**Kick-off: pneumatic hand rehabilitation glove with tabletop pump unit**

Stroke patients with a paralysed left hand need many repetitions of opening and closing it, at home, between therapy sessions. Our customer makes rehabilitation aids and has its own injection presses, cloth-cutting presses and sewing room. It expects to sell 20,000 sets a year and wants the factory cost at or below 45 dollars a set.

What the product must do:

- Fit hands 165 to 190 mm long and 80 to 100 mm broad. One carer must be able to put it on a stiff, clenched hand.
- Move all five digits by air, in both directions. From straight, each finger closes by at least 150° over its three joints, and the thumb by 95° over two.
- Hold a light ball or cup, 0.05 kg for each finger.
- Complete a stroke within 15 s.
- Let the therapist rest any one finger while the others work.
- Release every finger within 3 s when power is switched off or lost.
- Show the time and separate grip and stretch levels, under a top that wipes clean.

Limits:

- Pump unit, without its hose: 150 × 130 × 55 mm high.
- Whole set 700 g; no more than 300 g on the hand.
- 5 V supply, 3 W in use, 1.2 h between charges.
- Indoor use, 5 to 35 °C, against damp skin. People must be able to talk beside the running unit.

It must accept:

- the customer's 5 V adapter, with a 3.5 × 1.35 mm barrel plug;
- the lead of its sensing glove for the healthy hand, with a 3.5 mm jack plug 14 mm long (IEC 60603-11).

The hose must come off by hand without tools, and neither half of its coupling may mate with a Luer connector (ISO 80369-7).

**Design reasoning**

**Decisions**

**1. Load cases.** The worst lift is palm up, with 0.05 kg on the fingertip.
- Index, middle and ring: the lever from the knuckle is 86 mm, so 0.05 × 9.81 × 0.086 = 0.042 N m.
- Little finger, 67 mm: 0.033 N m. Thumb, 47.5 mm: 0.023 N m.
- The weight of finger and actuator adds some 0.02 N m.

The air parts must also stand the pump's full 120 kPa, and 65 kPa of suction while a stiff hand still holds its fist.

**2. Bellows on the back of the fingers.** A smooth bladder can push a finger closed, but it collapses under suction and can't pull it open. A bellows does both. On the palm side it would fill the grip, so it lies on the back, where lengthening curls the finger. Pump, cell and solenoid valves stay on the table because of the 300 g limit on the hand.

**3. Lever and diameter.** The finger bases lie 22 to 27 mm apart, so the crests are 21 mm. The roots are 12 mm and the tube's axis runs 12.5 mm above the cloth. In the middle of the wall the mean diameter is 15.9 mm, or 199 mm².
- Closing: 0.1 MPa × 199 mm² = 19.9 N, × 12.5 mm = 0.25 N m before the folds take their share. I rate each joint at 0.24 N m straight and 0.21 N m at half stroke.
- Near 60° I expect only about 0.1 N m, still to be tested. The lift needs 0.06.
- Opening: 0.065 × 199 = 12.9 N, or 0.16 N m.

**4. Soft folds, but not too soft.** Polyethylene, at some 200 MPa, would make the same folds over ten times as stiff and eat the thrust. I choose polyether TPU of 85 Shore A, bought to 15 to 18 MPa. By my estimate a softer grade folds flat under the suction. The wall is 0.6 mm.

**5. Each finger's tube from short mouldings.** The fingers need 5, 6 or 7 groups of folds. One-piece tubes would take three long tools, or blow moulding, which the customer doesn't have. Instead 13 double lengths, one single and five closed tips make all five tubes. Each spigot but the first is welded 5 mm deep into the cuff behind it; the first takes the inlet's plug. At 120 kPa the lap carries 24 N over π × 12 × 5 = 188 mm², or 0.13 MPa.

**6. Holding the tube on cloth that must stretch.** Over 180° the cloth's middle runs 10.25 mm above the knuckle and 8.95 mm above the other two joints, so it must grow 29.5 mm. A continuous backing strip would stop that. So PP arches at 19 mm pitch clip over the tube and snap onto separate TPU feet.
- One bar tack holds each middle foot, which leaves 17 of every 19 mm free. Five free pitches then stretch 35%, at about 12 N if the cloth stays linear. The little finger's four stretch 40%, at about 13 N.
- The tube's swelling neck spreads a middle arch, so its rail catches 1.5 mm a side. The stiffer end mounts catch 0.7 mm.
- Grooves in the end mounts take the tube's thrust and pull.

**7. One pump, with a hand valve for each finger.** While closing, pump and air valves draw 0.45 + 2 × 0.12 + 0.05 = 0.74 A, or 2.7 W at 3.7 V. One more energised 0.12 A solenoid valve would break the 3 W, and one for each finger would work against the cost aim. A quarter-turn plug valve in each finger's line costs two mouldings, a spring, a washer and a screw. Its 5° taper takes up wear. Shut, a plain plug would keep its finger's air when power goes, so a groove in the plug then joins the finger to a 2.2 mm hole in the body's side. The groove reaches the hole before the feed is quite shut, so a wing left halfway traps no air.

Two three-port solenoid valves reverse the flow. A relief valve holds the glove to 100 kPa. A normally open vent valve releases it when power goes. Strokes are timed, which saves a pressure sensor.

**8. A flat unit.** Stood on end, the 55 mm pump alone would use up the height. It lies beside the valves, with the cell in front and the control board above, in a case 48 mm high. Hose nozzle and jack socket lie between ribs of both shells, which take a plug's twist. The hose's soft plug is 0.3 mm tight on a plain 6.7 mm nipple.

**9. Wrap and closure.** The wrist band is sewn to the wrap across the back only. With wrist tab and palm strap undone, both open flat under a clenched hand.

**Bought parts, tubes and leads**

- Diaphragm pump, 3 L/min. A stroke from suction to full pressure takes some 0.3 L of free air: 6 s at free flow, longer against pressure.
- Lithium cell, 3.7 V and 1.5 Ah; three solenoid valves, relief valve, speaker, digits, sockets and screws.
- Silicone tube, 3 × 6 mm, in the unit; PVC tube, 4 × 6.5 mm, for hose and fingers. A slim manifold above the back of the wrist feeds the five valves. No wires run to the glove.
- Each load has its own plugged lead. The lower shell's leads to the control board lie in loops, so they plug in with the top lifted.

**Making, at 20,000 sets**

- Shells: ABS, injection moulded, 2 mm walls, parted at the seam.
- Mounts (37 a set), manifold and valve bodies: PP, injection moulded. Valve plugs and nozzle: acetal.
- Bellows: injection moulded. The 19.8 mm core can't leave a 10.8 mm bore whole, so it comes out in slices. The folds leave about 1 mm of steel between them.
- Feet, inlets and hose plug: TPU, injection moulded.
- Cloth: neoprene laminate, die-cut; the pockets are stretched over a pad and trimmed.
- Panel: 1.5 mm smoked acrylic, laser-cut, which needs no tool. Light mask: die-cut PET film.
- Clamps: stamped galvanised steel. Pump sleeve: moulded EPDM.

**Assembly and service**

1. Sew the outer feet and pockets to the flat finger backs, then join backs, first three feet, knuckle panel, wrist band and palm strap to the wrap. The tabs go on the band.
2. Weld each tube on a mandrel, add its inlet and leak-test it.
3. Clip on the mounts and press them onto the feet. They can be levered off again to change a tube.
4. Fit the finger tubes, valves and manifold.
5. Load the lower shell from above: cell, pump in its sleeve, valves, nozzle, sockets, charger board.
6. Fit mask, panel, speaker and control board to the upper shell, plug in the leads and drive four screws from below.
7. Connect the hose and cycle the glove on a dummy hand.

**Check against the brief**

- Hand sizes, and dressing by one carer: to be tested. The mount pitch is fixed, so short hands are the doubtful case. Before the moulds are ordered, a 165 mm hand's joints must be drawn under the folds.
- Closing 150° and 95°: to be tested. The joints allow 180° and 110°, but the cloth's stretch takes part of the thrust. Opening: to be tested; suction gives 0.16 N m before the folds' share.
- 0.05 kg a finger: to be tested near the closed end, where torque is lowest. A spastic hand may need more than is left there; the buyer's therapists must say how much, both ways.
- Stroke within 15 s: to be tested with the draw held to 3 W; I expect 6 to 13 s.
- Resting one finger: met, by its own valve.
- Release within 3 s: to be tested. With all hand valves open I estimate 2 s through the vent valve's 0.8 mm². A finger whose valve is shut has 3.8 mm² to itself and at most a quarter of the air: 2 × 0.25 × 0.8 / 3.8 = 0.1 s, or some 0.2 s with the other narrow places on its way.
- Display: met, with three readings under one flush panel. Wiping clean: to be tested, since the seven sound holes beside the panel are open; they need a film behind them if water gets in.
- Unit size: met, 135 × 118 × 48 mm over nozzle and jack socket, of the 150 × 130 × 55 mm allowed.
- Mass: estimated at 590 g in all and about 240 g on the hand; to be weighed.
- 5 V: met, the charger takes 0.25 A from it. 3 W: met only with a limit in the controller's program, which is still to be written. Closing takes 2.7 W before display and speaker, and the control board's greatest draw of 0.9 A would be 3.3 W. On a full cell, at 4.2 V, pump and air valves alone would take at least 4.2 × 0.74 = 3.1 W. While the hand closes, the controller must therefore throttle the pump too and hold the whole unit to 3 W, at the price of some speed, dimmer digits and a quiet speaker. On a full cell the valves' coils take 0.29 × 4.2² / 3.7 = 1.4 W, which leaves 1.6 W for all else; the pump's full draw is 1.7 W at 3.7 V. 1.2 h: to be tested. I count an old cell at 80% of its charge. One of 1 Ah would then last 0.8 × 3.7 Wh / 3 W = 0.99 h, so the cell has 1.5 Ah, which gives 0.8 × 5.55 / 3 = 1.48 h. It is 12 mm thick and lies low in its tray. The 0.25 A charger can't keep up with continuous use, and takes over 6 h to fill the cell.
- Noise: to be tested. The rubber sleeve and foam serve it.
- Damp skin and 5 to 35 °C: to be tested. The hand valves' blackened steel screws can rust and must become stainless, like their washers.
- Adapter and jack plugs: met; the DC socket is made for a 3.5 × 1.35 mm plug, and the jack's 3.6 mm bore runs right through.
- Hose coupling: the 6.7 mm nozzle is too thick for a Luer socket. The soft sleeve misses the need: its 6.4 mm bore grips the hub of a female Luer part, up to 6.7 mm thick, as it grips the nozzle. Nozzle and sleeve must grow until the sleeve hangs loose on that part's 7.8 mm lugs. The sleeve's 4 mm inner hole, 8 mm from its mouth, can also seat a male Luer tip, up to 10.5 mm long, so it must lie deeper than that. Release by hand at some 30 N is to be tested.
- Cost: not costed; parts and labour have yet to be added up against the 45 dollars. Hand valves, timed strokes, shared bellows mouldings and the untooled panel serve it.

Two more weak spots: the bellows' fatigue life is unknown, so tubes must be cycled to a number of strokes that the buyer has yet to name, and pump, two solenoid valves and speaker share one plug type. The final cycling shows a mix-up, except between the two valves, which switch together in both strokes; one of them needs a different plug.

To the buyer: the limit on the draw only needs the controller's program and can follow the moulds, but must be in before the first set is sold.

design.py (build123d, millimetres) builds the pieces and their assembly, and ends with product, the parts list, where each made piece names the folder of its shop programs. Its other words: bodies: what moves as one, the first standing still; joins: how the copies of a body hold; joints: a tree, each at 0 in the pose drawn; stops: copies that meet at the end of a range; springs: their two ends; cables: drawn only; order: each copy with the way it comes from, and how far; show: about six seconds of the product at work; stands: false if it is held, hung or bolted down; mounted: what a wall, door or bench holds; slings: cloth or cord fast to two bodies; yearly: how many are made in a year; spec: the ratings, loads, sizes and flows of such a product; drives: what moves each axis; tools: tool points with their payload. Part 1 of 3:

FILE: design.py
"""Pneumatic hand rehabilitation glove (left hand) with its tabletop pump unit."""

import functools
import math

from build123d import *


# The hand's frame: origin in the cuff, x to the thumb, y to the fingertips, z out of the back of the hand.
HAND = Pos(114, -75, 86) * Rot(30, 0, 0) * Rot(0, 136, 0)
FRONT = Plane(Rot(0, 218, 0))  # the side where the straps close

# Actuators: a moulded bellows tube in arched mounts of PP, which snap onto flat feet of TPU (95 Shore A) that are sewn to the glove
MOUNT_W, MOUNT_T, END_MOUNT_T, END_TAPER, AXIS_H = 18, 6, 15, 4, 12.5
FOOT_W, FOOT_L, FOOT_T, FOOT_R, FOOT_BLEND, FOOT_RIDGE, END_TONGUE = 20, 18, 1.5, 2, 1.5, 0.7, 2.5
END_Y = END_MOUNT_T - MOUNT_T / 2
CATCH_GAP, RAIL_H, PLAY = 10.5, 3, 0.1  # a mount's legs catch under the lips of its foot's rail
# A rail's width, and the lead-ins on its lips and on the barbs. The tube spreads a middle mount's open arch under pressure, so its rail is the wider
END_RAIL, MIDDLE_RAIL = (11.9, 0.5, 0.6), (13.5, 0.8, 1)
CLIP = 0.3  # the throat under an eye is so much narrower on each side than the neck that it holds
GROOVE_Y, BEAD_D, BEAD_T, ROOM_W, END_WALL = 2, 14.5, 2.3, 9, 1.7  # a groove in each end mount takes the tube's push and pull
# The bellows are of soft polyether TPU, 85 Shore A (E 15 to 18 MPa: a softer one folds flat under the vacuum); the inlets are of the feet's harder TPU, which welds to it
CREST_D, ROOT_D, FOLDS, BELLOWS_L = 21, 12, 4, 13
BELLOWS_WALL, CREST_R, NOSE_D = 0.6, 0.8, 10  # crests and roots have this radius in the middle of the wall
LAP_L, SEAT_GAP, LEAD_IN, SPIGOT_CHAMFER = 5, 0.05, 0.5, 0.1  # a length's spigot lies in the cuff of the length behind it
CUFF_D = ROOT_D + 2 * (SEAT_GAP + BELLOWS_WALL)
INLET_WALL, INLET_HUB, INLET_TAIL = 1.8, 2.7, 5.5
GATE_FLAT = 0.6  # a flat on the inlet's flange sinks the gate's vestige; it looks to the base mount's open side
PITCH, DRAFT = MOUNT_T + BELLOWS_L, 1
BACK_Z = 14  # the mounts' feet above the middle of the hand
# base: place, roll, pitch and splay of the first mount, such that the fingers pass each other in a fist; groups of folds;
# mouth: from the first mount to the pocket, which reaches onto the first phalanx; hinges: the wearer's joint -> (the group over it, how far it closes from straight)
FINGER_JOINTS, OPENS = {"MCP": (3, 60), "PIP": (5, 65), "DIP": (7, 55)}, -10
FINGERS = {
    "Thumb": dict(base=((50, 45, -5), 66, 21, -42), groups=5, mouth=57, hinges={"MCP": (3, 55), "IP": (5, 55)}),
    "Index": dict(base=((42, 78, BACK_Z), 0, 0, -2), groups=7, mouth=77, hinges=FINGER_JOINTS),
    "Middle": dict(base=((20, 79, BACK_Z), 0, 0, 3), groups=7, mouth=77, hinges=FINGER_JOINTS),
    "Ring": dict(base=((-2, 73, BACK_Z), 0, 0, 11), groups=7, mouth=77, hinges=FINGER_JOINTS),
    "Little": dict(base=((-28, 66, 12), -10, -2, 20), groups=6, mouth=70, hinges={"MCP": (3, 60), "PIP": (5, 65), "DIP": (6, 55)}),
}
PINCH = {"thumb MCP": 52, "thumb IP": 25, "index MCP": 42, "index PIP": 53, "index DIP": 48}

# Cloth: neoprene laminate. Wrap, band and straps stretch 30% under 0.7 N for each mm of width; the fingers' cloth, faced with elastane jersey, under 0.4.
# Each middle foot is sewn by one bar tack across its middle and its tongues lie loose, so 17 of each pitch of 19 can stretch.
# In a fist the pitches beyond the knuckle panel grow by the way over the knuckles
CLOTH, WRAP_T, HOOK_T = 1.5, 2, 0.5
STRIP_W, SEAM = 20, 0.5  # a finger strip on the back of the hand; how far the overedge seam stands out
POCKET, SMALL_POCKET = (26, 18), (23, 16)  # width, depth
DOME_Y = 1.5  # from the tip mount to the pocket's dome
ALLOWANCE, STRIP_TAIL, TAIL_R = 6.5, 18, 4  # cloth beside a loaded seam; a strip's end behind its first mount
TACK_L, ANCHOR = STRIP_W - 2 * ALLOWANCE, (-1.5, 8.5)  # a foot's bar tack; where an end foot's box stitch begins and ends
HELD_FEET = 3  # so many feet of each finger are sewn through the strip into the wrap or the knuckle panel
STITCH, ZIGZAG = 2.4, 3
# The flats of the cuff as (point, outward normal), and the radii between them
PALM = ((0, 10, -28), (-0.26, -0.06, -1))
EDGE = ((-39, 10, 0), (-1, -0.06, 0))
BACK = ((0, 0, BACK_Z - CLOTH), (0, 0, 1))
WRIST = ((30, 0, 0), (0.79, -0.3, -0.62))
THENAR, THENAR_LEAN = (22, 46, -36), 8
R_PALM_EDGE, R_EDGE_LITTLE, R_LITTLE_BACK, R_BACK_THUMB, R_THUMB_WRIST, R_WRIST_PALM, R_THUMB_THENAR, R_THENAR_PALM = 16, 8, 12, 8, 12, 12, 5, 8
# Outlines as (x, y) or (x, y, corner radius): in the hand's plan, from its side (y, z), and from the front
WRAP_OUTLINE = [(-60, 30), (0, 34), (13, 39), (37, 20), (100, 20), (100, 96), (50, 108), (-20, 108), (-60, 102)]
WRAP_OPENING = [(-42.5, 114), (-39, 94, 40), (-29, 81, 40), (-5, 63, 30), (24, 64, 50), (52, 77), (52, 114)]
WRAP_SIDE = [(112, 8), (99, 8), (89, -19, 8), (72, -31), (76, -39), (76, -60), (130, -60), (130, 8)]
BAND_OUTLINE = [(-60, 19), (-14, -10, 40), (50, 8), (50, 16), (13, 42, 6), (8, 59, 8), (-60, 57)]
BAND_SIDE = [(-20, -60), (80, -60), (80, -14), (47, 1), (44, 40), (-20, 40)]
UNDERLAP, OVERLAP = ((-4, 0, 0), (1, -0.45, 0)), ((0, 0, -19), (0, 0, -1))  # where the band's inner and outer end stop, as (point, way to the cloth)
KNUCKLE_PANEL = [(-60, 102), (-20, 108), (50, 108), (62, 105.12), (57, 123, 4), (5, 123), (-20, 118), (-60, 107)]
PANEL_SIDE = [(100, -8), (116, 7), (130, 7), (130, 20), (100, 20)]  # it runs down the hand's edge into the wrap
WRAP_HEM = [(-62, 69.5), (-50, 64), (-38, 60.5), (-22, 59.5), (-10, 62), (0, 68.5), (12, 79.5), (21, 91), (26, 102)]
BAND_HEM = [(-26, 43), (-25, 52), (-20, 55), (8, 54)]
CUFF_HEM, CUFF_HEM_BACK = [(-20, -1), (-12, -3), (0, -2), (10, 2.5), (22, 8), (28, 9)], [(-39, 9), (-27, 2), (-16, -2), (-5, -3), (14, 1.5)]
WRIST_TAB = [(-30, 5, 11), (10, 2), (50, 8), (50, 12), (5, 32, 20), (-30, 32, 12)]
SIDE_TAB = [(2, 58, 10), (24, 73, 14), (38, 49), (60, 47), (60, 24), (22, 26, 10)]
STRAP_W, STRAP_L = 25, 218
STRAP_END, STRAP_TURN = (-23, 24), 12  # the middle of the palm strap's sewn end, and its way, from the thumb's first mount
WEB, HOLLOW = ((55, 104, -20), (0.5, 1, -0.2)), ((20, 95, -30), (-0.3, 1, -0.3))  # its flats between thumb and index
R_THUMB_WEB, R_WEB_HOLLOW, R_HOLLOW_PALM = 5, 20, 12
STRAP_SEAM = (-3, 15)  # where the box stitch on that end begins and ends
HOOKS = {"Wrist tab": [(-23, 8), (-2, 10), (-5, 27), (-23, 27)], "Side tab": [(14, 55), (22, 63), (30, 54), (28, 38)], "Palm strap": [(14, 13), (26, 21), (15, 39), (2, 30)]}

# Air on the glove
TUBE_D, TUBE_BORE, TUBE_R, SOCKET_L = 6.5, 4, 10, 8
BARB_D, BARB_STEM, BARB_TIP, BARB_L, PASSAGE = 4.9, 4.4, 4, 7, 2.2
VALVE_D, VALVE_TOP, VALVE_BOTTOM, VALVE_COLLAR = 11, 5, -9, 6.5
SPRING_D, SPRING_WIRE, SPRING_TURNS, SPRING_L, SPRING_FREE = 6.6, 0.6, 3.5, 4.3, 8  # it pulls the plug into its seat with some 6 N, at 0.5 MPa
WASHER_D, WASHER_T = 7, 0.5
PLUG_D, PLUG_TAPER, PLUG_SET = 6.4, 5, 1.2  # the plug, in silicone grease, may seat PLUG_SET deeper or higher, which takes up 0.2 in diameter
PLUG_PORT_H = 3.2  # its port is a slot, open at either height
WING_L, WING_T, WING_H, STOP_H, LUG = 20, 3.5, 4, 3, 30
HUB_Z = VALVE_TOP + STOP_H + PLUG_SET
MANIFOLD_AT, MANIFOLD_D, MANIFOLD_PITCH, MANIFOLD_L = (-18, 7, 39), 7.5, 12, 45
COLLAR_D, COLLAR_L = 8.7, 1

# The wearer's hand. Sections of the palm: y, x at the little finger's side and at the thumb's, z of the back, z of the palm at both sides
PALM_ROWS = [(-36, -37, 19, 11, -19, -26), (-18, -36, 18, 11, -18, -26), (0, -36, 19, 11, -18, -24), (18, -37, 23, 10, -18, -24), (36, -38, 30, 10, -18, -27),
             (54, -39, 38, 10, -18, -33), (72, -40, 44, 10, -19, -31), (90, -41, 48, 10, -21, -21), (107, -42, 53, 10, -23, -14), (123, -41, 56, 11, -22, -12),
             (137, -33, 53, 11, -17, -11), (145, -21, 44, 9, -11, -8), (148, -8, 32, 5, -4, -3)]
THENAR_BALL, THENAR_R, KNUCKLE_R, FINGER_OVAL = (20, 60, -16), 17, 9.5, 1.2

# The pump unit stands at the origin. Rows of its skin: height from the seam, half width, half depth, fullness (2 is an ellipse)
SEAM_Z, TOP_Z, BOTTOM_Z, WALL = 26, 48, 2.5, 2
UPPER_ROWS = [(0, 61, 59, 3), (6, 60.4, 58.4, 3), (12, 58.9, 56.9, 3), (16.5, 56.5, 54.5, 2.9), (19.5, 53.5, 52, 2.65), (21.3, 50.5, 49.8, 2.3), (22, 48, 48, 2)]
UPPER_ROOM = [(-1, 59, 57, 3), (5.5, 58.4, 56.4, 3), (11.2, 57, 55, 3), (15.3, 54.8, 52.8, 2.9), (18.3, 51.7, 50.3, 2.65)]
LOWER_ROWS = [(0, 61, 59, 3), (-6, 60.4, 58.4, 3), (-12, 58.8, 56.8, 3), (-17, 56.2, 54.2, 3), (-21, 52.4, 50.4, 3), (-23.5, 48, 46, 3)]
LOWER_ROOM = [(3, 59.2, 57.2, 3), (-4, 58.6, 56.6, 3), (-10.5, 57.2, 55.2, 3), (-15.8, 54.7, 52.7, 3), (-19.4, 51.2, 49.2, 3), (-21.5, 47.4, 45.4, 3)]
FLOOR_Z, CEILING_Z = SEAM_Z + LOWER_ROOM[-1][0], SEAM_Z + UPPER_ROOM[-1][0]
PANEL_D, PANEL_FLAT, PANEL_T, MASK_T = 94, 45.3, 1.5, 0.2
RECESS_Z = TOP_Z - PANEL_T - MASK_T
DIGITS = [(x, 6.5) for x in (-17.5, -5.3, 5.3, 17.5)]
DIGIT_W, DIGIT_L, DIGIT_H = 10, 13, 7
LAMPS = [(x, 30) for x in (-6.5, 0, 6.5)]
KEYS = [(x, -22) for x in (-25, 0, 25)] + [(x, -7) for x, _ in DIGITS[::3]]  # power, mirror, start; the levels of grip and stretch
KEY_D, LAMP_D = 7, 3
SOUND_AT, SOUND_D, SOUND_PITCH = (40, -33), 1.2, 2.4
PORT_W, PORT_H, PORT_T, PORT_FLANGE, PORT_Y = 29.5, 8, 2.8, 1.1, -57.3
JACK_Y, JACK_D, NOZZLE_Y, NOZZLE_D, NOZZLE_L, NECK = 5.7, 6.5, -5, 6.7, 10.7, 5.4
SIDE_X = UPPER_ROWS[0][1]
JACK_BORE, JACK_PIN_Y = 3.6, 3  # the bore runs through for a 3.5 x 14 plug (IEC 60603-11), and the terminals stand clear of its tip
FLANGE_W, FLANGE_H, FLANGE_T, GROOVE = 12, 6, 2.4, 2.35  # nozzle and socket lie flat between ribs of both shells, which take a plug's twist
HOSE_PLUG_D, HOSE_PLUG_TIGHT, HOSE_PLUG_WEB = 9.5, 0.3, 2
PLUG_X = SIDE_X + NOZZLE_L
FEET = [(x, y) for x in (-30, 30) for y in (-28, 28)]
# Inside the unit
BOSS_D, PILOT_D, CLEAR_D = 5.8, 2.3, 3.2  # for 2.9 mm tapping screws
SMALL_BOSS, SMALL_PILOT, SMALL_CLEAR = 4.8, 1.8, 2.5  # for 2.2 mm ones
TOWERS, TOWER_Z, TOWER_D = [(x, y) for x in (-24, 24) for y in (-47, 47)], 34, 9.6
GUIDE_T, GUIDE_H, GUIDE_X, GUIDE_Y = 1.5, 2.5, 36, 20  # ribs of the lower shell that rise past the seam and centre the upper one
ROOT_R, BED_ROOT_R = WALL / 2, WALL / 4  # fillets on the lower shell's floor: at walls and bosses, and at the low ribs of the beds
BOARD_T, BOARD_Z = 1.6, RECESS_Z - 0.4 - DIGIT_H
BOARD_OUTLINE = [(-47, -29, 3), (29, -29, 1), (29, -23, 2), (35, -17, 2), (47, -17, 2), (47, 35, 3), (-47, 35, 3)]
BOARD_SCREWS = [(-42, -10), (42, -10), (-33, 30), (33, 30)]
BOARD_PLUGS = {"supply": (-12, -24), "mirror": (-39, -22), "pump": (22, 29), "valve A": (38, 20), "valve B": (12, -24), "speaker": (40, 8), "vent": (29, 10)}
CHARGER_Z, CHARGER_OUTLINE, CHARGER_SCREWS = SEAM_Z - 3.6, [(-17, -54.2, 2), (17, -54.2, 2), (17, -33, 2), (-17, -33, 2)], [(-12, -49), (12, -49)]
CHARGER_PLUGS = {"supply": (-2.5, -36.8), "cell": (-11.5, -41)}
# JST series: the pitch; a header's length beyond its end pins, its width and its height; the height with the plug in
JST = {"ZH": (1.5, 3, 3.5, 4.5, 5.6), "PH": (2, 3.9, 4.5, 6, 8), "XH": (2.5, 4.9, 5.75, 7, 9.8)}
# Series and ways of each lead. Only the four switched loads, which have one pin-out, share a plug
LOADS, LOAD_PLUG = ("pump", "valve A", "valve B", "speaker"), ("PH", 2)
PLUGS = {"supply": ("XH", 2), "cell": ("PH", 3), "mirror": ("ZH", 2), "vent": ("ZH", 3), **dict.fromkeys(LOADS, LOAD_PLUG)}
HEADER_WALL, HEADER_FLOOR, PLUG_GRIP = 0.5, 1.5, 0.06  # a lead's plug is PLUG_GRIP larger than its header's mouth
SOCKET_D, SOCKET_BODY = 4.8, 10.8  # its nose, and from its shoulder to the centre pin's terminal
SOCKET_Y = PORT_Y + PORT_T + SOCKET_BODY
SPEAKER_AT = (38, -30, CEILING_Z - 2.5)
PUMP_AT, PUMP_HEAD, PUMP_L, PUMP_H, MOTOR_D, PUMP_TAILS = (-40, 25.5, 18.9), 24.3, 51, 40, 24.2, (-25.5, 4.9)
SLEEVE_X, SLEEVE_L, SLEEVE_WALL, EAR_X, EAR_Y, EAR_Z, EAR_T = -14.5, 20, 2, 5.5, 18.8, 17.6, 2.5
EAR_SEAT_D, EAR_POST_D, EAR_POST_H, EAR_WASHER_D, EAR_WASHER_T = 7, 4.8, 2, 9, 0.8  # the washer seats on a post through the ear, which it squeezes by a fifth
SOLENOID_X, SOLENOID_Y, SOLENOID_Z = 21, (6, -30), PUMP_AT[2] - PUMP_TAILS[1]
SOLENOID_L, SOLENOID_W, SOLENOID_H, SOLENOID_HEAD, TAIL_L = 20, 15, 13, 9, 5
CROSS_AT = (SOLENOID_X - SOLENOID_HEAD / 2, sum(SOLENOID_Y) / 2, SOLENOID_Z)
LINK_L = 13  # from the middle of a connector to the valve on its short tube
VENT_AT, TEE_AT = (CROSS_AT[0] + LINK_L, *CROSS_AT[1:]), (41, NOZZLE_Y, SEAM_Z)
CLAMP_X, CLAMP_PITCH, CLAMP_W, CLAMP_L, CLAMP_R, CLAMP_T = 35, 58, 10, 66, 2, 1.2
HOSE_D, HOSE_BORE, HOSE_R = 6, 3, 7  # stretched over a 4 mm tail it grips at 0.4 MPa; it kinks under 6 mm of radius
CELL_AT, CELL_W, CELL_L, CELL_T, PAD_T = (-5, -21, 7), 30, 42, 12, 1
CELL_PLAY, TRAY_H = 0.3, 11  # walls stand round the cell
CUSHION, CUSHION_T, SQUEEZED = 15, 2, 1.4  # foam squares, free and fitted
CELL_CLAMP_Z, CELL_CLAMP_T, CELL_SCREWS = CELL_AT[2] + CELL_T + SQUEEZED, 0.8, [(-41, -39.7), (-33, -39.7)]
CELL_CLAMP = [(-45.5, -44, 2), (-29.5, -44, 2), (-29.5, -37, 2), (-16.5, -29, 2), (-16.5, -13, 2), (-33, -13, 2), (-45.5, -30, 2)]
CUSHIONS = [(PUMP_AT[0] + PUMP_HEAD / 2, PUMP_AT[1] - 8, PUMP_AT[2] - PUMP_HEAD / 2 - SQUEEZED),  # under the pump's head and the solenoids
            *[(CLAMP_X, y, SOLENOID_Z - SOLENOID_H / 2 - SQUEEZED) for y in (*SOLENOID_Y, VENT_AT[1])]]
PUMP_TO_GLOVE = [(122, -5, SEAM_Z), (126, -100, 3.3), (205, -105, 3.3), (225, -92, 75)]


# ---------------------------------------------------------------- helpers

def rounded_outline(points):
    """A closed outline through (x, y) or (x, y, corner radius)."""
    face = Face(Wire.make_polygon([p[:2] for p in points]))
    for x, y, radius in (p for p in points if len(p) == 3):
        face = face.fillet_2d(radius, [face.vertices().sort_by_distance((x, y, 0))[0]])
    return face


def prism(points, plane, start, end):
    return Solid.extrude(plane.offset(start) * rounded_outline(points), plane.z_dir * (end - start))


def point(place, x=0, y=0, z=0):
    return (place * Pos(x, y, z)).position


def way_of(place, x=0, y=0, z=0):
    return point(place, x, y, z) - place.position


@functools.cache
def mounts(finger):
    """The place of each mount on the hand, from base to tip: origin under its foot, y along the finger."""
    at, roll, pitch, splay = FINGERS[finger]["base"]
    return [Pos(at) * Rot(0, roll, 0) * Rot(pitch, 0, splay) * Pos(0, k * PITCH, 0) for k in range(FINGERS[finger]["groups"] + 1)]


def crease(finger, group):
    """Where the cloth creases under a group of folds."""
    return mounts(finger)[group - 1] * Pos(0, PITCH / 2, 0)


def hinge_groups(finger):
    return [group for group, _ in FINGERS[finger]["hinges"].values()]


def pocket_start(finger):
    """The mount with which a pocket's open end moves."""
    return FINGERS[finger]["groups"] - 2


def pocket_size(finger):
    return SMALL_POCKET if finger == "Little" else POCKET


def flat_of(place, lift=0):
    return point(place, z=lift), way_of(place, z=1)


def lifted(flat, lift):
    return Vector(flat[0]) + Vector(flat[1]).normalized() * lift, flat[1]


def corner_axis(first, second, radius):
    """A point on the axis of the rounded corner between two flats, and its direction."""
    (p, a), (q, b) = ((Vector(at), Vector(normal).normalized()) for at, normal in (first, second))
    axis = a.cross(b).normalized()
    return (b.cross(axis) * (a.dot(p) - radius) + axis.cross(a) * (b.dot(q) - radius)) / a.cross(b).length, axis


def draped(flats, radii, lift, thickness, keep, ends=()):
    """Cloth that runs over a row of flats, round the corners between them, lift above them; only what lies in keep.
    ends: the planes at which the first and the last flat stop, their normals toward the cloth."""
    points, normals = [Vector(p) for p, _ in flats], [Vector(n).normalized() for _, n in flats]
    limits, faces = [[] for _ in flats], []
    for k, radius in enumerate(radii):
        a, b = normals[k], normals[k + 1]
        centre, axis = corner_axis(flats[k], flats[k + 1], radius)
        arc = Edge.make_three_point_arc(*(centre - axis * 200 + n * (radius + lift) for n in (a, (a + b).normalized(), b)))
        faces.append(Face.extrude(arc, axis * 400))
        limits[k].append(Plane(centre, z_dir=a.cross(axis)))
        limits[k + 1].append(Plane(centre, z_dir=axis.cross(b)))
    for limit, end in zip((limits[0], limits[-1]), ends):
        limit.append(end)
    for p, n, limit in zip(points, normals, limits):
        face = Face.make_rect(500, 500, Plane(p + n * lift, z_dir=n))
        for plane in limit:
            face = face.split(plane, Keep.TOP)
        faces.append(face)
    skin = Shell([part for face in faces if (inside := face & keep) for part in inside.faces()])
    first = min(skin.faces().filter_by(GeomType.PLANE), key=lambda f: -f.area)
    outward = max(normals, key=lambda n: abs(n.dot(first.normal_at())))
    return Solid.thicken(skin, thickness * math.copysign(1, outward.dot(first.normal_at())))


def wound(blank, flats, radii, thickness):
    """A flat cut of cloth that starts on the first flat, led round the corners onto the others."""
    faces = []
    for first, second, radius in zip(flats, flats[1:], radii):
        (centre, axis), out = corner_axis(first, second, radius), Vector(first[1]).normalized()
        ahead, angle, middle = axis.cross(out), math.radians(out.get_angle(Vector(second[1]))), radius + thickness / 2
        rolled = lambda turn, along: centre + (out * math.cos(turn) + ahead * math.sin(turn)) * radius + axis * along
        start, end = (Plane(centre + ahead * way, z_dir=ahead) for way in (0, angle * middle))
        chord, outline = Plane(centre, z_dir=rolled(angle / 2, 0) - centre), []
        for edge in blank.split(start).split(end, Keep.BOTTOM).edges():
            spots = [edge @ (k / 6) - centre for k in range(7)]
            spots = [rolled(p.dot(ahead) / middle, p.dot(axis)).project_to_plane(chord) for p in spots]
            outline.append(Edge.make_line(spots[0], spots[-1]) if (spots[3] - spots[0]).cross(axis).length < 0.001 else Edge.make_spline(spots))
        roll = Face.extrude(Edge.make_three_point_arc(*(rolled(angle * share, -200) for share in (-0.1, 0.5, 1.1))), axis * 400)
        faces += [blank.split(start, Keep.BOTTOM), *(roll & Solid.extrude(Face(Wire(outline)), chord.z_dir * 2 * radius)).faces()]
        blank = blank.split(end).translate(ahead * -angle * middle).rotate(Axis(centre, axis), math.degrees(angle))
    skin = Shell([*faces, blank])
    return Solid.thicken(skin, math.copysign(thickness, skin.faces().sort_by_distance(faces[0].center())[0].normal_at().dot(Vector(flats[0][1]))))


# ---------------------------------------------------------------- actuators

def make_mount_foot(ahead=MOUNT_T / 2):
    """Flat, so that it is sewn through its rail with nothing in the needle's way. The mount's legs stand in the notches at its sides"""
    half, end = MOUNT_T / 2, ahead > MOUNT_T
    width, lead_in, _ = END_RAIL if end else MIDDLE_RAIL
    with BuildPart() as foot:
        with BuildSketch(Plane.YZ):
            with Locations((-FOOT_L / 2, 0)):
                Rectangle(FOOT_L / 2 + max(FOOT_L / 2, ahead + END_TONGUE), FOOT_T, align=Align.MIN)
            for side in (-1,) if end else (-1, 1):
                with Locations((side * (half + FOOT_BLEND / 2), RAIL_H / 2)):
                    Rectangle(FOOT_BLEND + 2 * FOOT_RIDGE, RAIL_H)
                with Locations((side * (half + FOOT_BLEND + FOOT_RIDGE), RAIL_H)):
                    Circle(FOOT_BLEND, mode=Mode.SUBTRACT)
        extrude(amount=FOOT_W / 2, both=True)
        fillet([edge for side in (0, -1) for edge in foot.edges().filter_by(Axis.Z).group_by(Axis.Y)[side]], FOOT_R)
        with Locations(*[(side * (CATCH_GAP / 2 - PLAY + FOOT_W / 2), (ahead - half) / 2, 0) for side in (-1, 1)]):
            Box(FOOT_W, ahead + half + 2 * PLAY, 3 * RAIL_H, mode=Mode.SUBTRACT)
        with BuildSketch(Plane.XZ.offset(half + PLAY)) as rail:
            with Locations((0, FOOT_T)):
                Rectangle(width, RAIL_H - FOOT_T, align=(Align.CENTER, Align.MIN))
            chamfer(rail.vertices().group_by(Axis.Y)[-1], lead_in)
        extrude(amount=-(half + ahead + (-END_WALL if end else 2 * PLAY)))
    return foot.part


def both_sides(half):
    """A section across the finger from its right half, which runs upward."""
    return Plane.XZ * Face(Wire.make_polygon([*half, *((-x, z) for x, z in half[::-1])]))


def rail_room(rail):
    """The right half of the room under a mount, with the barb and its lead-in."""
    width, _, lead_in = rail
    leg, barb_tip, under_lip = width / 2 + PLAY, CATCH_GAP / 2, FOOT_T - PLAY / 2
    return [(MOUNT_W, -RAIL_H), (MOUNT_W, 0), (barb_tip + lead_in, 0), (barb_tip, 1), (barb_tip, under_lip), (leg, under_lip), (leg, RAIL_H + PLAY)]


def eye(neck, rail, y, length):
    """The room for a neck, its throat and the rail, from y along the finger"""
    way, throat, width = (0, math.copysign(1, length), 0), round(neck / 2 - CLIP, 2), rail[0]
    lead_in = [(width / 2 + PLAY, AXIS_H / 2), (throat, AXIS_H - 3)]
    with BuildPart() as room:
        extrude(Pos(0, y, 0) * both_sides([*rail_room(rail)[:-1], *lead_in, (throat, AXIS_H)]), amount=abs(length), dir=way, taper=-0.6)
        add(cone(Plane((0, y, AXIS_H), x_dir=(0, 0, -1), z_dir=way), neck + PLAY, abs(length), -0.6))
    return room.part


def arch(parting, ahead):
    """A mount's outside, widest at its parting."""
    with BuildSketch(Plane.XZ.offset(-parting)) as outline:
        with Locations((0, AXIS_H)):
            Circle(MOUNT_W / 2)
            Rectangle(MOUNT_W, AXIS_H + 2, align=(Align.CENTER, Align.MAX))
    with BuildPart() as blank:
        for face in (-MOUNT_T / 2, ahead):
            extrude(outline.sketch, amount=abs(face - parting), dir=(0, face, 0), taper=END_TAPER if face > MOUNT_T else DRAFT)
        fillet([edge for end in (0, -1) for edge in blank.faces().sort_by(Axis.Y)[end].edges() if edge.center().Z > 0], 0.8)
    return blank.part


def make_mount():
    """It straddles a neck or a cuff; no air touches it."""
    half = MOUNT_T / 2
    with BuildPart() as mount:
        add(arch(0, half))
        add([eye(CUFF_D, MIDDLE_RAIL, 0, side * half) for side in (1, -1)], mode=Mode.SUBTRACT)
    return mount.part


def bay(width, start, end):
    """A round-topped room that is open below."""
    with BuildPart() as room:
        with BuildSketch(Plane.XY.offset(-RAIL_H)):
            with Locations((0, (start + end) / 2)):
                Rectangle(width + 3 * PLAY, end - start + 5 * PLAY)
        extrude(amount=2 * AXIS_H, taper=0.6)
        with BuildSketch(Plane.XZ):
            with Locations((0, AXIS_H)):
                Circle(width / 2)
                Rectangle(MOUNT_W, 2 * AXIS_H, align=(Align.CENTER, Align.MAX))
        extrude(amount=-END_MOUNT_T, mode=Mode.INTERSECT)
    return room.part


def end_mount_bays():
    groove_end = GROOVE_Y + BEAD_T + 2 * PLAY
    return bay(BEAD_D + 3 * PLAY, GROOVE_Y, groove_end) + bay(ROOM_W, groove_end - 1, END_Y - END_WALL)


def end_mount(neck):
    """Its long side toward +y. The end wall comes down behind the foot's rail, and bears on it with the thrust."""
    wall = [(ROOM_W / 2 - CLIP, z + PLAY) for z in (RAIL_H, FOOT_T)]
    with BuildPart() as mount:
        add(arch(GROOVE_Y, END_Y))
        add(eye(neck, END_RAIL, GROOVE_Y, -GROOVE_Y - MOUNT_T / 2), mode=Mode.SUBTRACT)
        extrude(Pos(0, GROOVE_Y, 0) * both_sides(rail_room(END_RAIL) + wall), amount=END_Y - GROOVE_Y, dir=(0, 1, 0), taper=-0.6, mode=Mode.SUBTRACT)
        add(end_mount_bays(), mode=Mode.SUBTRACT)
    return mount.part


def make_tip_mount():
    with BuildPart() as mount:
        add(end_mount(NOSE_D))
        add(cone(Plane((0, -MOUNT_T / 2, AXIS_H), x_dir=(0, 0, -1), z_dir=(0, 1, 0)), ROOT_D + LEAD_IN, 2, 45), mode=Mode.SUBTRACT)
    return mount.part


def make_base_mount():
    face = Plane((0, END_Y, AXIS_H), z_dir=(0, -1, 0))
    with BuildPart() as mount:
        add(end_mount(ROOT_D))
        add([cone(face, TUBE_D + 3 * PLAY, 2 * END_WALL, DRAFT), cone(face, TUBE_D + 3 * PLAY + 2 * LEAD_IN, 2 * LEAD_IN, 45)], mode=Mode.SUBTRACT)
    return mount.part


def make_inlet():
    """Along z from its flange: a plug that is welded into the first spigot, and a tail for the finger's tube"""
    plug = ROOT_D / 2 - BELLOWS_WALL
    with BuildPart() as inlet:
        with BuildSketch(Plane.XZ):
            Polygon((0, -LAP_L), (plug - LEAD_IN, -LAP_L), (plug, 2 * LEAD_IN - LAP_L), (plug, 0), (BEAD_D / 2, 0), (BEAD_D / 2, BEAD_T), (0, INLET_HUB), align=None)
        revolve()
        split(bisect_by=Plane.ZX.offset(GATE_FLAT - BEAD_D / 2))
        add(barb(Pos(0, 0, BEAD_T + INLET_TAIL - BARB_L)))
        add([post((0, 0), -LAP_L, 0, 2 * (plug - INLET_WALL), DRAFT), post((0, 0), BEAD_T + INLET_TAIL, 0, PASSAGE + 0.2)], mode=Mode.SUBTRACT)
    return inlet.part


def bellows_skin(groups, closed=False, inside=False, past=0):
    """The solid within the outer or the inner face of a length: spigot, groups of folds with a neck between them, and a cuff or a solid bead.
    Along y from the first root; its open ends run on by past."""
    pitch, out = BELLOWS_L / FOLDS, BELLOWS_WALL * (-0.5 if inside else 0.5)
    root, crest = (ROOT_D - BELLOWS_WALL) / 2 + CREST_R, (CREST_D - BELLOWS_WALL) / 2 - CREST_R  # the arcs' centres
    turn = 90 - math.degrees(math.atan2(pitch / 2, crest - root) - math.asin(2 * CREST_R / math.hypot(pitch / 2, crest - root)))
    spigot, cuff, nose = ((diameter - BELLOWS_WALL) / 2 + out for diameter in (ROOT_D, CUFF_D, NOSE_D))
    last = groups * PITCH - MOUNT_T
    with BuildPart() as skin:
        with BuildSketch():
            with BuildLine():
                Polyline((spigot, 0), (spigot, -LAP_L - past), (0, -LAP_L - past))
                for y in (group * PITCH + k * pitch for group in range(groups) for k in range(FOLDS)):
                    rise = CenterArc((root, y), CREST_R - out, 180, -turn)
                    top = CenterArc((crest, y + pitch / 2), CREST_R + out, -turn, 2 * turn)
                    fall = CenterArc((root, y + pitch), CREST_R - out, 180 + turn, -turn)
                    Line(rise @ 1, top @ 0)
                    Line(top @ 1, fall @ 0)
                for group in range(1, groups):
                    a = CenterArc((root, group * PITCH - MOUNT_T), CREST_R - out, 180, -45) @ 1
                    b = CenterArc((root, group * PITCH), CREST_R - out, 180, 45) @ 1
                    Polyline(a, (cuff, a.Y + cuff - a.X), (cuff, b.Y - cuff + b.X), b)
                if closed:
                    bead, slope = last + MOUNT_T / 2 + GROOVE_Y + PLAY, last + out / 3
                    Polyline((spigot, last), (spigot, slope + 0.2), (nose, slope + 0.2 + spigot - nose), (nose, bead))
                    if inside:
                        Polyline((nose, bead), (0, bead), (0, -LAP_L - past))
                    else:
                        rim = CenterArc(((BEAD_D - BEAD_T) / 2, bead + BEAD_T / 2), BEAD_T / 2, -90, 180)
                        Line((nose, bead), rim @ 0)
                        Polyline(rim @ 1, (0, bead + BEAD_T), (0, -LAP_L - past))
                else:
                    a, end = CenterArc((root, last), CREST_R - out, 180, -45) @ 1, groups * PITCH + past
                    Polyline(a, (cuff, a.Y + cuff - a.X), (cuff, end), (0, end), (0, -LAP_L - past))
            make_face()
        revolve(axis=Axis.Y)
    return skin.part


def make_bellows(groups=2, closed=False):
    with BuildPart() as bellows:
        add(bellows_skin(groups, closed))
        chamfer(bellows.faces().sort_by(Axis.Y)[0].outer_wire().edges(), SPIGOT_CHAMFER)
        add(bellows_skin(groups, closed, inside=True, past=1), mode=Mode.SUBTRACT)
    return bellows.part


def make_short_bellows():
    return make_bellows(1)


def make_tip_bellows():
    return make_bellows(1, closed=True)


# ---------------------------------------------------------------- cloth

def back_w(finger):
    return pocket_size(finger)[0] + 2 * SEAM


def back_seams(finger):
    """The first mount on each further length of a finger's back; the lengths are butted and zigzagged together an allowance behind it."""
    return [group - 1 for group in hinge_groups(finger)[1:]]


def strip_flare(finger):
    """Where a strip begins to widen, and where it is as wide as the pocket."""
    full = min(HELD_FEET * PITCH, FINGERS[finger]["mouth"] - ALLOWANCE)
    return full - PITCH, full


def make_knuckle_strip(finger):
    """From its tail behind the base mount over the knuckle. Its edges and its first feet are sewn down to the wrap and the knuckle panel."""
    (narrow, full), end = strip_flare(finger), back_seams(finger)[0] * PITCH - ALLOWANCE
    side = [(STRIP_W / 2, -STRIP_TAIL), (STRIP_W / 2, narrow), (back_w(finger) / 2, full), (back_w(finger) / 2, end)]
    with BuildPart() as strip:
        with BuildSketch() as outline:
            Polygon(*side, *((-x, y) for x, y in side[::-1]), align=None)
            fillet(outline.vertices().group_by(Axis.Y)[0], TAIL_R)
        extrude(amount=-CLOTH)
    return strip.part


def make_pocket_back(finger):
    first, last = back_seams(finger)
    with BuildPart() as back:
        with BuildSketch():
            with Locations((0, -ALLOWANCE)):
                Rectangle(back_w(finger), (last - first) * PITCH, align=(Align.CENTER, Align.MIN))
        extrude(amount=-CLOTH)
    return back.part


def bow(width, depth):
    """A half round on two straight sides, from y = 0 to depth."""
    with BuildSketch() as outline:
        SlotOverall(2 * depth, width, rotation=90)
        split(bisect_by=Plane.ZX)
    return outline.sketch


def make_tip_back(finger):
    with BuildPart() as back:
        with BuildSketch():
            with Locations((0, DOME_Y)):
                add(bow(back_w(finger), pocket_size(finger)[1] + SEAM))
                Rectangle(back_w(finger), DOME_Y + PITCH + ALLOWANCE, align=(Align.CENTER, Align.MAX))
        extrude(amount=-CLOTH)
    return back.part


def pocket_body(finger, less, past, walls=2):
    """The solid within a pocket's face, less inside the outer one, from past its mouth to the tip; its origin is under the tip mount."""
    (width, depth), centre = pocket_size(finger), 0.5 - CLOTH
    dome, place = bow(width - 2 * less, depth - less), Pos(0, DOME_Y, centre) * Rot(-90, 0, 0)
    with BuildSketch() as section:
        add(dome)
        Rectangle(width - 2 * less, walls + less, align=(Align.CENTER, Align.MAX))
    with BuildPart() as body:
        extrude(place * section.sketch, amount=DOME_Y + FINGERS[finger]["groups"] * PITCH - FINGERS[finger]["mouth"] + past, dir=(0, -1, 0))
        revolve(place * dome, Axis((0, DOME_Y, centre), (1, 0, 0)), 90)
    return body.part


def make_pocket(finger):
    with BuildPart() as pocket:
        add(pocket_body(finger, 0, 0))
        split(bisect_by=Plane.XY.offset(-CLOTH), keep=Keep.BOTTOM)
        add(pocket_body(finger, CLOTH, 1), mode=Mode.SUBTRACT)
    return pocket.part


def under(finger):
    """The flat of the cuff under a finger's first mounts."""
    return flat_of(mounts(finger)[0], -CLOTH)


def across_x(x, way):
    return Plane((x, 0, 0), z_dir=(way, 0, 0))


def thenar_flat():
    thumb = mounts("Thumb")[0]
    side = point(thumb, STRIP_W / 2 + 3, 0, -CLOTH)
    return side, (Vector(THENAR) - side).cross(way_of(thumb * Rot(0, 0, THENAR_LEAN), y=1))


@functools.cache
def make_hand_wrap():
    """Its two wings meet on the palm, loose under the band's outer end and the palm strap."""
    keep = prism(WRAP_OUTLINE, Plane.XY, -80, 40) - prism(WRAP_SIDE, Plane.YZ, 52, 110) - prism(WRAP_OPENING, Plane.XY, -90, -2)
    with BuildPart() as wrap:
        add(draped([PALM, EDGE, under("Little"), BACK, under("Thumb"), thenar_flat(), PALM],
                   (R_PALM_EDGE, R_EDGE_LITTLE, R_LITTLE_BACK, R_BACK_THUMB, R_THUMB_THENAR, R_THENAR_PALM), -WRAP_T, WRAP_T, keep, (across_x(-16.2, -1), across_x(-15.8, 1))))
    return wrap.part


def make_knuckle_panel():
    keep = prism(KNUCKLE_PANEL, Plane.XY, -40, 40) & prism(PANEL_SIDE, Plane.YZ, -80, 80)
    with BuildPart() as panel:
        add(draped([EDGE, under("Little"), BACK], (R_EDGE_LITTLE, R_LITTLE_BACK), -CLOTH, CLOTH, keep))
    return panel.part


@functools.cache
def make_wrist_band():
    """Sewn to the wrap across the back only. Its outer end crosses the palm and laps over its inner end at the thumb's side,
    where the wrist tab draws it shut; with tab and palm strap undone, band and wrap open flat."""
    flats = [lifted(PALM, -WRAP_T - 0.1), lifted(WRIST, -WRAP_T - 0.1), under("Thumb"), BACK, under("Little"), EDGE, PALM, WRIST]
    radii = (R_WRIST_PALM - WRAP_T, R_THUMB_WRIST - WRAP_T, R_BACK_THUMB, R_LITTLE_BACK, R_EDGE_LITTLE, R_PALM_EDGE, R_WRIST_PALM)
    with BuildPart() as band:
        add(draped(flats, radii, 0, WRAP_T, prism(BAND_OUTLINE, Plane.XY, -80, 80) & prism(BAND_SIDE, Plane.YZ, -80, 80), [Plane(at, z_dir=way) for at, way in (UNDERLAP, OVERLAP)]))
    return band.part


def make_wrist_tab():
    """Sewn to the band on the back of the wrist, it crosses the opening and hooks onto the band's outer end."""
    with BuildPart() as tab:
        add(draped([BACK, under("Thumb"), WRIST, lifted(PALM, HOOK_T)], (R_BACK_THUMB, R_THUMB_WRIST, R_WRIST_PALM), WRAP_T, CLOTH,
                   prism(WRIST_TAB, Plane.XY, -80, 80), (across_x(-4, 1), across_x(-60, 1))))
    return tab.part


def make_side_tab():
    with BuildPart() as tab:
        add(draped([under("Little"), lifted(EDGE, HOOK_T), lifted(PALM, HOOK_T)], (R_EDGE_LITTLE, R_PALM_EDGE + HOOK_T), WRAP_T, CLOTH,
                   prism(SIDE_TAB, FRONT, -80, 80) & prism(BAND_SIDE, Plane.YZ, -80, 80), (across_x(-30, -1), across_x(20, -1))))
    return tab.part


def strap_place():
    """On the wrap, in the middle of the strap's sewn end; y along the strap."""
    return mounts("Thumb")[0] * Pos(*STRAP_END, -CLOTH) * Rot(0, 0, STRAP_TURN)


def make_palm_strap():
    """A straight band of one width: sewn to the wrap between the thumb's and the index's actuators, led through the web, and hooked beyond the palm."""
    lift = hook_lift("Palm strap") + HOOK_T
    with BuildSketch(Plane(strap_place())) as blank:
        with Locations((0, (STRAP_L - STRAP_W) / 2)):
            SlotOverall(STRAP_L, STRAP_W, rotation=90)
    with BuildPart() as strap:
        add(wound(blank.sketch.face(), [under("Thumb"), WEB, HOLLOW, lifted(PALM, lift), lifted(EDGE, lift)], (R_THUMB_WEB, R_WEB_HOLLOW, R_HOLLOW_PALM, R_PALM_EDGE + lift), CLOTH))
    return strap.part


def hook_lift(tab):
    return WRAP_T + (CLOTH + HOOK_T) * (tab == "Palm strap")


def make_hook_patch(tab):
    with BuildPart() as patch:
        add(draped([EDGE, PALM, WRIST], (R_PALM_EDGE, R_WRIST_PALM), hook_lift(tab), HOOK_T, prism(HOOKS[tab], FRONT, 0, 80)))
    return patch.part


# ---------------------------------------------------------------- air on the glove

def barb(place, less=0):
    """A hose tail along z from place."""
    stem, crest, tip = ((diameter - less) / 2 for diameter in (BARB_STEM, BARB_D, BARB_TIP))
    with BuildPart() as tail:
        with BuildSketch(Plane.XZ):
            Polygon((0, -0.5), (stem, -0.5), (stem, BARB_L - 3.3), (crest, BARB_L - 3), (tip, BARB_L), (0, BARB_L), align=None)
        revolve()
    return place * tail.part


def cone(plane, diameter, length, taper):
    return plane * Solid.make_cone(diameter / 2, diameter / 2 - length * math.tan(math.radians(taper)), length)


def plug_d(z):
    return PLUG_D + 2 * z * math.tan(math.radians(PLUG_TAPER))


def sector(inner, outer, start, end, z, height):
    """Part of a ring, between two angles from x."""
    with BuildPart() as ring:
        with BuildSketch(Plane.XZ):
            with Locations((inner, z)):
                Rectangle(outer - inner, height, align=Align.MIN)
        revolve(revolution_arc=end - start)
    return Rot(0, 0, start) * ring.part


def valve_bore(past=0):
    """The plug's conical seat."""
    top = VALVE_TOP + past
    return cone(Plane((0, 0, top), z_dir=(0, 0, -1)), plug_d(top), top - VALVE_BOTTOM - SPRING_L, PLUG_TAPER)


def make_valve_body():
    with BuildPart() as body:
        for height in (VALVE_TOP, VALVE_BOTTOM):
            with BuildSketch():
                Circle(VALVE_D / 2)
            extrude(amount=height, taper=DRAFT)
        for side in (1, -1):
            tail = Plane((0, side * VALVE_COLLAR, 0), z_dir=(0, side, 0))
            add(tail * Solid.make_cylinder(TUBE_D / 2, 3, Plane.XY.offset(-3)))
            add(barb(tail.location))
            add(cone(tail.offset(BARB_L).reverse(), PASSAGE + 0.2, VALVE_COLLAR + BARB_L, 0.5), mode=Mode.SUBTRACT)
        for start in (90, 270):  # these stop the plug's lugs, open and shut
            add(sector(plug_d(HUB_Z) / 2 + 0.2, VALVE_D / 2 - 0.1, start + LUG / 2, start + 90 - LUG / 2, VALVE_TOP, STOP_H))
        add(valve_bore(), mode=Mode.SUBTRACT)
        add(cone(Plane((-VALVE_COLLAR, 0, 0), z_dir=(1, 0, 0)), PASSAGE + 0.1, VALVE_COLLAR, 0.5), mode=Mode.SUBTRACT)  # to the room
        add(cone(Plane.XY.offset(VALVE_BOTTOM), SPRING_D + 1.3, SPRING_L, DRAFT), mode=Mode.SUBTRACT)  # the spring's pocket
    return body.part


def plug_port():
    with BuildPart() as port:
        with BuildSketch(Plane.XZ):
            SlotOverall(PLUG_PORT_H, PASSAGE, rotation=90)
        extrude(amount=PLUG_D, both=True)
    return port.part

def make_valve_plug():
    with BuildPart() as plug:
        with BuildSketch(Plane.XY.offset(HUB_Z)):
            Circle(VALVE_D / 2)
            SlotOverall(WING_L, WING_T, rotation=90)
        extrude(amount=WING_H, taper=DRAFT)
        fillet(plug.faces().sort_by(Axis.Z)[-1].edges(), 0.6)
        add(cone(Plane((0, 0, HUB_Z), z_dir=(0, 0, -1)), plug_d(HUB_Z), HUB_Z - VALVE_BOTTOM, PLUG_TAPER))
        add([sector(PLUG_D / 2 - 0.5, VALVE_D / 2 - 0.1, at - LUG / 2, at + LUG / 2, VALVE_TOP + PLUG_SET, STOP_H) for at in (0, 180)])
        add(cone(Plane((0, 0, HUB_Z + WING_H), z_dir=(0, 0, -1)), 4.8, HUB_Z + WING_H - 2.6, 4), mode=Mode.SUBTRACT)
        add(plug_port(), mode=Mode.SUBTRACT)
        # Shut, this groove joins the finger to the body's hole to the room. It reaches the hole before the feed is quite shut, so no place of the wing traps air
        add(sector(PLUG_D / 2 - 1.2, PLUG_D, -20, 130, -PLUG_PORT_H / 2 - 0.1, PLUG_PORT_H + 0.2), mode=Mode.SUBTRACT)
        add(cone(Plane.XY.offset(VALVE_BOTTOM), SMALL_PILOT, 6.6, 0.5), mode=Mode.SUBTRACT)
    return plug.part


def make_valve_spring():
    height = SPRING_L - SPRING_WIRE
    with BuildPart() as spring:
        with BuildLine() as coil:
            Helix(height / SPRING_TURNS, height, SPRING_D / 2, center=(0, 0, SPRING_WIRE / 2))
        with BuildSketch(Plane(coil.line @ 0, z_dir=coil.line % 0)):
            Circle(SPRING_WIRE / 2)
        sweep(is_frenet=True)
    return spring.part


def manifold_x(k):
    return (k - 1.5) * MANIFOLD_PITCH


def main_bore(side):
    return cone(Plane((side * (MANIFOLD_L / 2 + BARB_L), 0, 0), z_dir=(-side, 0, 0)), PASSAGE + 0.35, MANIFOLD_L / 2 + BARB_L, 0.5)


def make_manifold():
    rise = MANIFOLD_D / 2 + 1
    with BuildPart() as manifold:
        Cylinder(MANIFOLD_D / 2, MANIFOLD_L, rotation=(0, 90, 0))
        with GridLocations((MANIFOLD_L - COLLAR_L) / 2, 0, 3, 1):
            Cylinder(COLLAR_D / 2, COLLAR_L, rotation=(0, 90, 0))
        ends = [Plane((side * MANIFOLD_L / 2, 0, 0), z_dir=(side, 0, 0)) for side in (1, -1)]
        branches = [Plane((manifold_x(k), rise, 0), z_dir=(0, 1, 0)) for k in range(4)]
        for branch in branches:
            add(branch * Solid.make_cylinder(TUBE_D / 2, rise, Plane.XY.offset(-rise)))
            add(barb(branch.location))
        for end in ends:
            add(barb(end.location))
        add([main_bore(1), main_bore(-1)], mode=Mode.SUBTRACT)
        for branch in branches:
            add(cone(branch.offset(BARB_L).reverse(), PASSAGE, rise + BARB_L, 0.5), mode=Mode.SUBTRACT)
    return manifold.part


def air_line(finger):
    """From the inlet's flange in a finger's base mount, round two corners, to the root of its tail on the manifold."""
    base, k = mounts(finger)[0], 4 - list(FINGERS).index(finger)
    mouth = MOUNT_T / 2 - END_MOUNT_T
    way = Vector(1, 0, 0) if finger == "Thumb" else Vector(0, 1, 0)
    root = Vector(MANIFOLD_AT) + (Vector(MANIFOLD_L / 2, 0, 0) if finger == "Thumb" else Vector(manifold_x(k), MANIFOLD_D / 2 + 1, 0))
    return point(base, 0, -GROOVE_Y - INLET_HUB, AXIS_H), point(base, 0, mouth - 5, AXIS_H), root + way * (BARB_L + (18 if finger == "Thumb" else 5.5)), root


def valve_place(finger):
    """y toward the finger, z out of the wing."""
    _, near, far, _ = air_line(finger)
    along = (near - far).normalized()
    across = along.cross(way_of(mounts(finger)[0], z=1)).normalized()
    return Plane(near + (far - near) * (0.55 if finger == "Thumb" else 0.5), x_dir=across, z_dir=across.cross(along)).location


def tube(points, radius=TUBE_R, d=TUBE_D, bore=TUBE_BORE):
    """A length of soft tube as it lies, through the corners of its way."""
    with BuildPart() as length:
        with BuildLine() as way:
            FilletPolyline(*points, radius=radius) if len(points) > 2 else Line(*points)
        with BuildSketch(Plane(points[0], z_dir=Vector(points[1]) - Vector(points[0]))):
            Circle(d / 2)
            Circle(bore / 2, mode=Mode.SUBTRACT)
        sweep(path=way.line)
    return length.part


def make_finger_tube(finger):
    return tube([*air_line(finger)[:2], point(valve_place(finger), y=VALVE_COLLAR)])


def make_feed_tube(finger):
    return tube([point(valve_place(finger), y=-VALVE_COLLAR), *air_line(finger)[2:]])


# ---------------------------------------------------------------- the wearer's hand

def capsule(a, b, radius, end_radius, across=(1, 0, 0), oval=1):
    lean = math.degrees(math.asin((radius - end_radius) / (b - a).length))
    with BuildPart() as body:
        with BuildSketch(Plane.XZ):
            with BuildLine():
                root = CenterArc((0, 0), radius, -90, 90 + lean)
                end = CenterArc((0, (b - a).length), end_radius, lean, 90 - lean)
                Line(root @ 1, end @ 0)
                Line(end @ 1, root @ 0)
            make_face()
        revolve()
        scale(by=(oval, 1, 1))
    return Plane(a, x_dir=(b - a).cross(Vector(across)).cross(b - a), z_dir=b - a) * body.part


def finger_r(finger):
    return (pocket_size(finger)[1] - CLOTH + 0.5) / 2 - 0.3


def knuckle(finger, group, radius):
    """The middle of the wearer's joint under a group of folds."""
    return point(crease(finger, group), z=-CLOTH - radius)


def make_phalanx(finger, k):
    groups, radius = hinge_groups(finger), finger_r(finger)
    first = KNUCKLE_R if k == 0 else radius
    end = knuckle(finger, groups[k + 1], radius) if k + 1 < len(groups) else point(mounts(finger)[-1], 0, DOME_Y + 6, -CLOTH - radius + 1.5)
    with BuildPart() as phalanx:
        add(capsule(knuckle(finger, groups[k], first), end, first, radius - (1.5 if k + 1 == len(groups) else 0.2), way_of(mounts(finger)[-1], x=1), FINGER_OVAL))
    return phalanx.part


def make_palm():
    wires = []
    for y, x0, x1, back, low0, low1 in PALM_ROWS:
        ring = []
        for k in range(16):
            u, v = (math.copysign(abs(f(k * math.pi / 8)) ** 0.72, f(k * math.pi / 8)) for f in (math.cos, math.sin))
            low = low0 + (low1 - low0) * (u + 1) / 2
            ring.append(((x0 + x1 + (x1 - x0) * u) / 2, y, (back + low + (back - low) * v) / 2))
        wires.append(Wire([Edge.make_spline(ring, periodic=True, parameters=list(range(17)))]))
    with BuildPart() as palm:
        add(Solid.make_loft(wires[:4], ruled=True))
        add(Solid.make_loft(wires[3:]))
        add(capsule(Vector(THENAR_BALL), knuckle("Thumb", hinge_groups("Thumb")[0], KNUCKLE_R + 1), THENAR_R, KNUCKLE_R + 1))
        at, way = lifted(under("Little"), -WRAP_T)
        split(bisect_by=Plane(at, z_dir=way), keep=Keep.BOTTOM)
    return palm.part


# ---------------------------------------------------------------- the pump unit's case

def superellipse(z, a, b, n):
    turns = [k * math.pi / 16 for k in range(32)]
    radii = [(abs(math.cos(t)) ** n + abs(math.sin(t)) ** n) ** (-1 / n) for t in turns]
    return Wire([Edge.make_spline([(a * r * math.cos(t), b * r * math.sin(t), SEAM_Z + z) for t, r in zip(turns, radii)], periodic=True, parameters=list(range(33)))])


def bowl(rows, grow=0):
    return Solid.make_loft([superellipse(z + math.copysign(grow, z) * (k == len(rows) - 1), a + grow, b + grow, n) for k, (z, a, b, n) in enumerate(rows)])


def seam_outline(inset):
    z, a, b, n = UPPER_ROWS[0]
    return Face(superellipse(z, a - inset, b - inset, n))


def post(at, z, to, diameter, taper=DRAFT / 2):
    """From z up or down to another height; it narrows on its way, or widens if taper is negative."""
    return cone(Plane((*at[:2], z), z_dir=(0, 0, to - z)), diameter, abs(to - z), taper)


def panel_outline(grow=0):
    with BuildSketch() as outline:
        Circle(PANEL_D / 2 + grow)
        split(bisect_by=Plane((0, -PANEL_FLAT - grow, 0), z_dir=(0, 1, 0)))
    return outline.sketch


def panel_windows(grow):
    with BuildSketch() as windows:
        with Locations((0, DIGITS[0][1])):
            RectangleRounded(2 * DIGITS[-1][0] + DIGIT_W + 2 * grow, DIGIT_L + 2 * grow, 0.5)
        with Locations(*LAMPS):
            Circle(LAMP_D / 2 + grow)
    return windows.sketch


def seam_notches():
    """Both shells close round the port plate, the mirror socket and the nozzle."""
    with BuildPart() as notches:
        with BuildSketch(Plane((0, -53, SEAM_Z), x_dir=(1, 0, 0), z_dir=(0, -1, 0))):
            SlotOverall(PORT_W, PORT_H)
        extrude(amount=8)
        for side, y in ((-1, JACK_Y), (1, NOZZLE_Y)):
            with BuildSketch(Plane((side * (SIDE_X - 4), y, SEAM_Z), x_dir=(0, 1, 0), z_dir=(side, 0, 0))):
                Circle(NECK / 2 + 0.06)
            extrude(amount=6)
    return notches.part


def rib(x, y, w, l, edge, root=BOTTOM_Z):
    with BuildPart() as wall:
        with BuildSketch(Plane.XY.offset(edge)):
            with Locations((x, y)):
                Rectangle(w, l)
        extrude(amount=root - edge, taper=-0.6)
    return wall.part


def flange_ribs(root):
    edge = SEAM_Z + math.copysign(FLANGE_H / 2 + 0.05, root - SEAM_Z)
    return [rib(side * (SIDE_X - 3.5), y + end * (FLANGE_W / 2 - 1), 6, 0.6 * WALL, edge, root) for side, y in ((-1, JACK_Y), (1, NOZZLE_Y)) for end in (-1, 1)]


@functools.cache
def make_upper_shell():
    with BuildPart() as fittings:
        add(flange_ribs(TOP_Z))
        add([post(at, TOWER_Z, TOP_Z, BOSS_D, -DRAFT / 2) for at in TOWERS])
        add([post(at, BOARD_Z, TOP_Z, SMALL_BOSS, -DRAFT / 2) for at in BOARD_SCREWS])
        add(post(SPEAKER_AT, SPEAKER_AT[2], TOP_Z, 20, -DRAFT))
        add(post(SPEAKER_AT, SPEAKER_AT[2], TOP_Z, 17.4, DRAFT), mode=Mode.SUBTRACT)
        add(bowl(UPPER_ROOM, WALL / 2), mode=Mode.INTERSECT)
    with BuildPart() as shell:
        add(bowl(UPPER_ROWS))
        add(bowl(UPPER_ROOM), mode=Mode.SUBTRACT)
        add(fittings.part)
        with BuildSketch(Plane.XY.offset(RECESS_Z)):
            add(panel_outline(0.2))
        extrude(amount=3, mode=Mode.SUBTRACT)
        with BuildSketch(Plane.XY.offset(CEILING_Z - 1)):
            add(panel_windows(0.5))
            with Locations(*KEYS):
                Circle(KEY_D / 2 + 0.4)
        extrude(amount=4, mode=Mode.SUBTRACT)
        with BuildSketch(Plane.XY.offset(SPEAKER_AT[2])):
            with Locations(SOUND_AT):
                Circle(SOUND_D / 2)
                with PolarLocations(SOUND_PITCH, 6, 15):
                    Circle(SOUND_D / 2)
        extrude(amount=8, mode=Mode.SUBTRACT)
        add([post(at, TOWER_Z, CEILING_Z - 0.5, PILOT_D + 0.1) for at in TOWERS], mode=Mode.SUBTRACT)
        add([post(at, BOARD_Z, CEILING_Z + 0.3, SMALL_PILOT) for at in BOARD_SCREWS], mode=Mode.SUBTRACT)
        add(seam_notches(), mode=Mode.SUBTRACT)
    return shell.part


def sleeve_screws():
    return [(SLEEVE_X + EAR_X, PUMP_AT[1] + side * EAR_Y) for side in (-1, 1)]


def clamp_screws():
    return [(CLAMP_X, CROSS_AT[1] + side * CLAMP_PITCH / 2) for side in (-1, 1)]


def tower_bore(at, grow=0):
    return post(at, TOWER_Z - WALL + grow / 2, 0, 6.2 + grow, -0.6)


def cell_tray():
    """A bed of three ribs, a wall along each side, one across the foot and two beside the lead."""
    x, y, z = CELL_AT
    out, top = CELL_PLAY + GUIDE_T / 2, z + TRAY_H
    return ([rib(x - along, y, GUIDE_T, CELL_W + 2 * out, z - PAD_T) for along in (7, 19, 31)]
            + [rib(x - CELL_L / 2, y + side * (CELL_W / 2 + out), CELL_L - 7, GUIDE_T, top) for side in (-1, 1)]
            + [rib(x + out, y - 1, GUIDE_T, CELL_W - 4, top)] + [rib(x - CELL_L - out, y + side * 8, GUIDE_T, 8, top) for side in (-1, 1)])


def rooted(fitting, radius=ROOT_R):
    """A wall, rib or boss on its patch of the floor, with a fillet all round its root."""
    box = fitting.bounding_box()
    with BuildPart() as standing:
        with BuildSketch(Plane.XY.offset(FLOOR_Z)):
            with Locations((box.center().X, box.center().Y)):
                Rectangle(box.size.X + 3 * radius, box.size.Y + 3 * radius)
        extrude(amount=-WALL)
        add(fitting)
        fillet(standing.faces().filter_by(Plane.XY).sort_by(Axis.Z)[-2].inner_wires()[0].edges(), radius)
    return standing.part
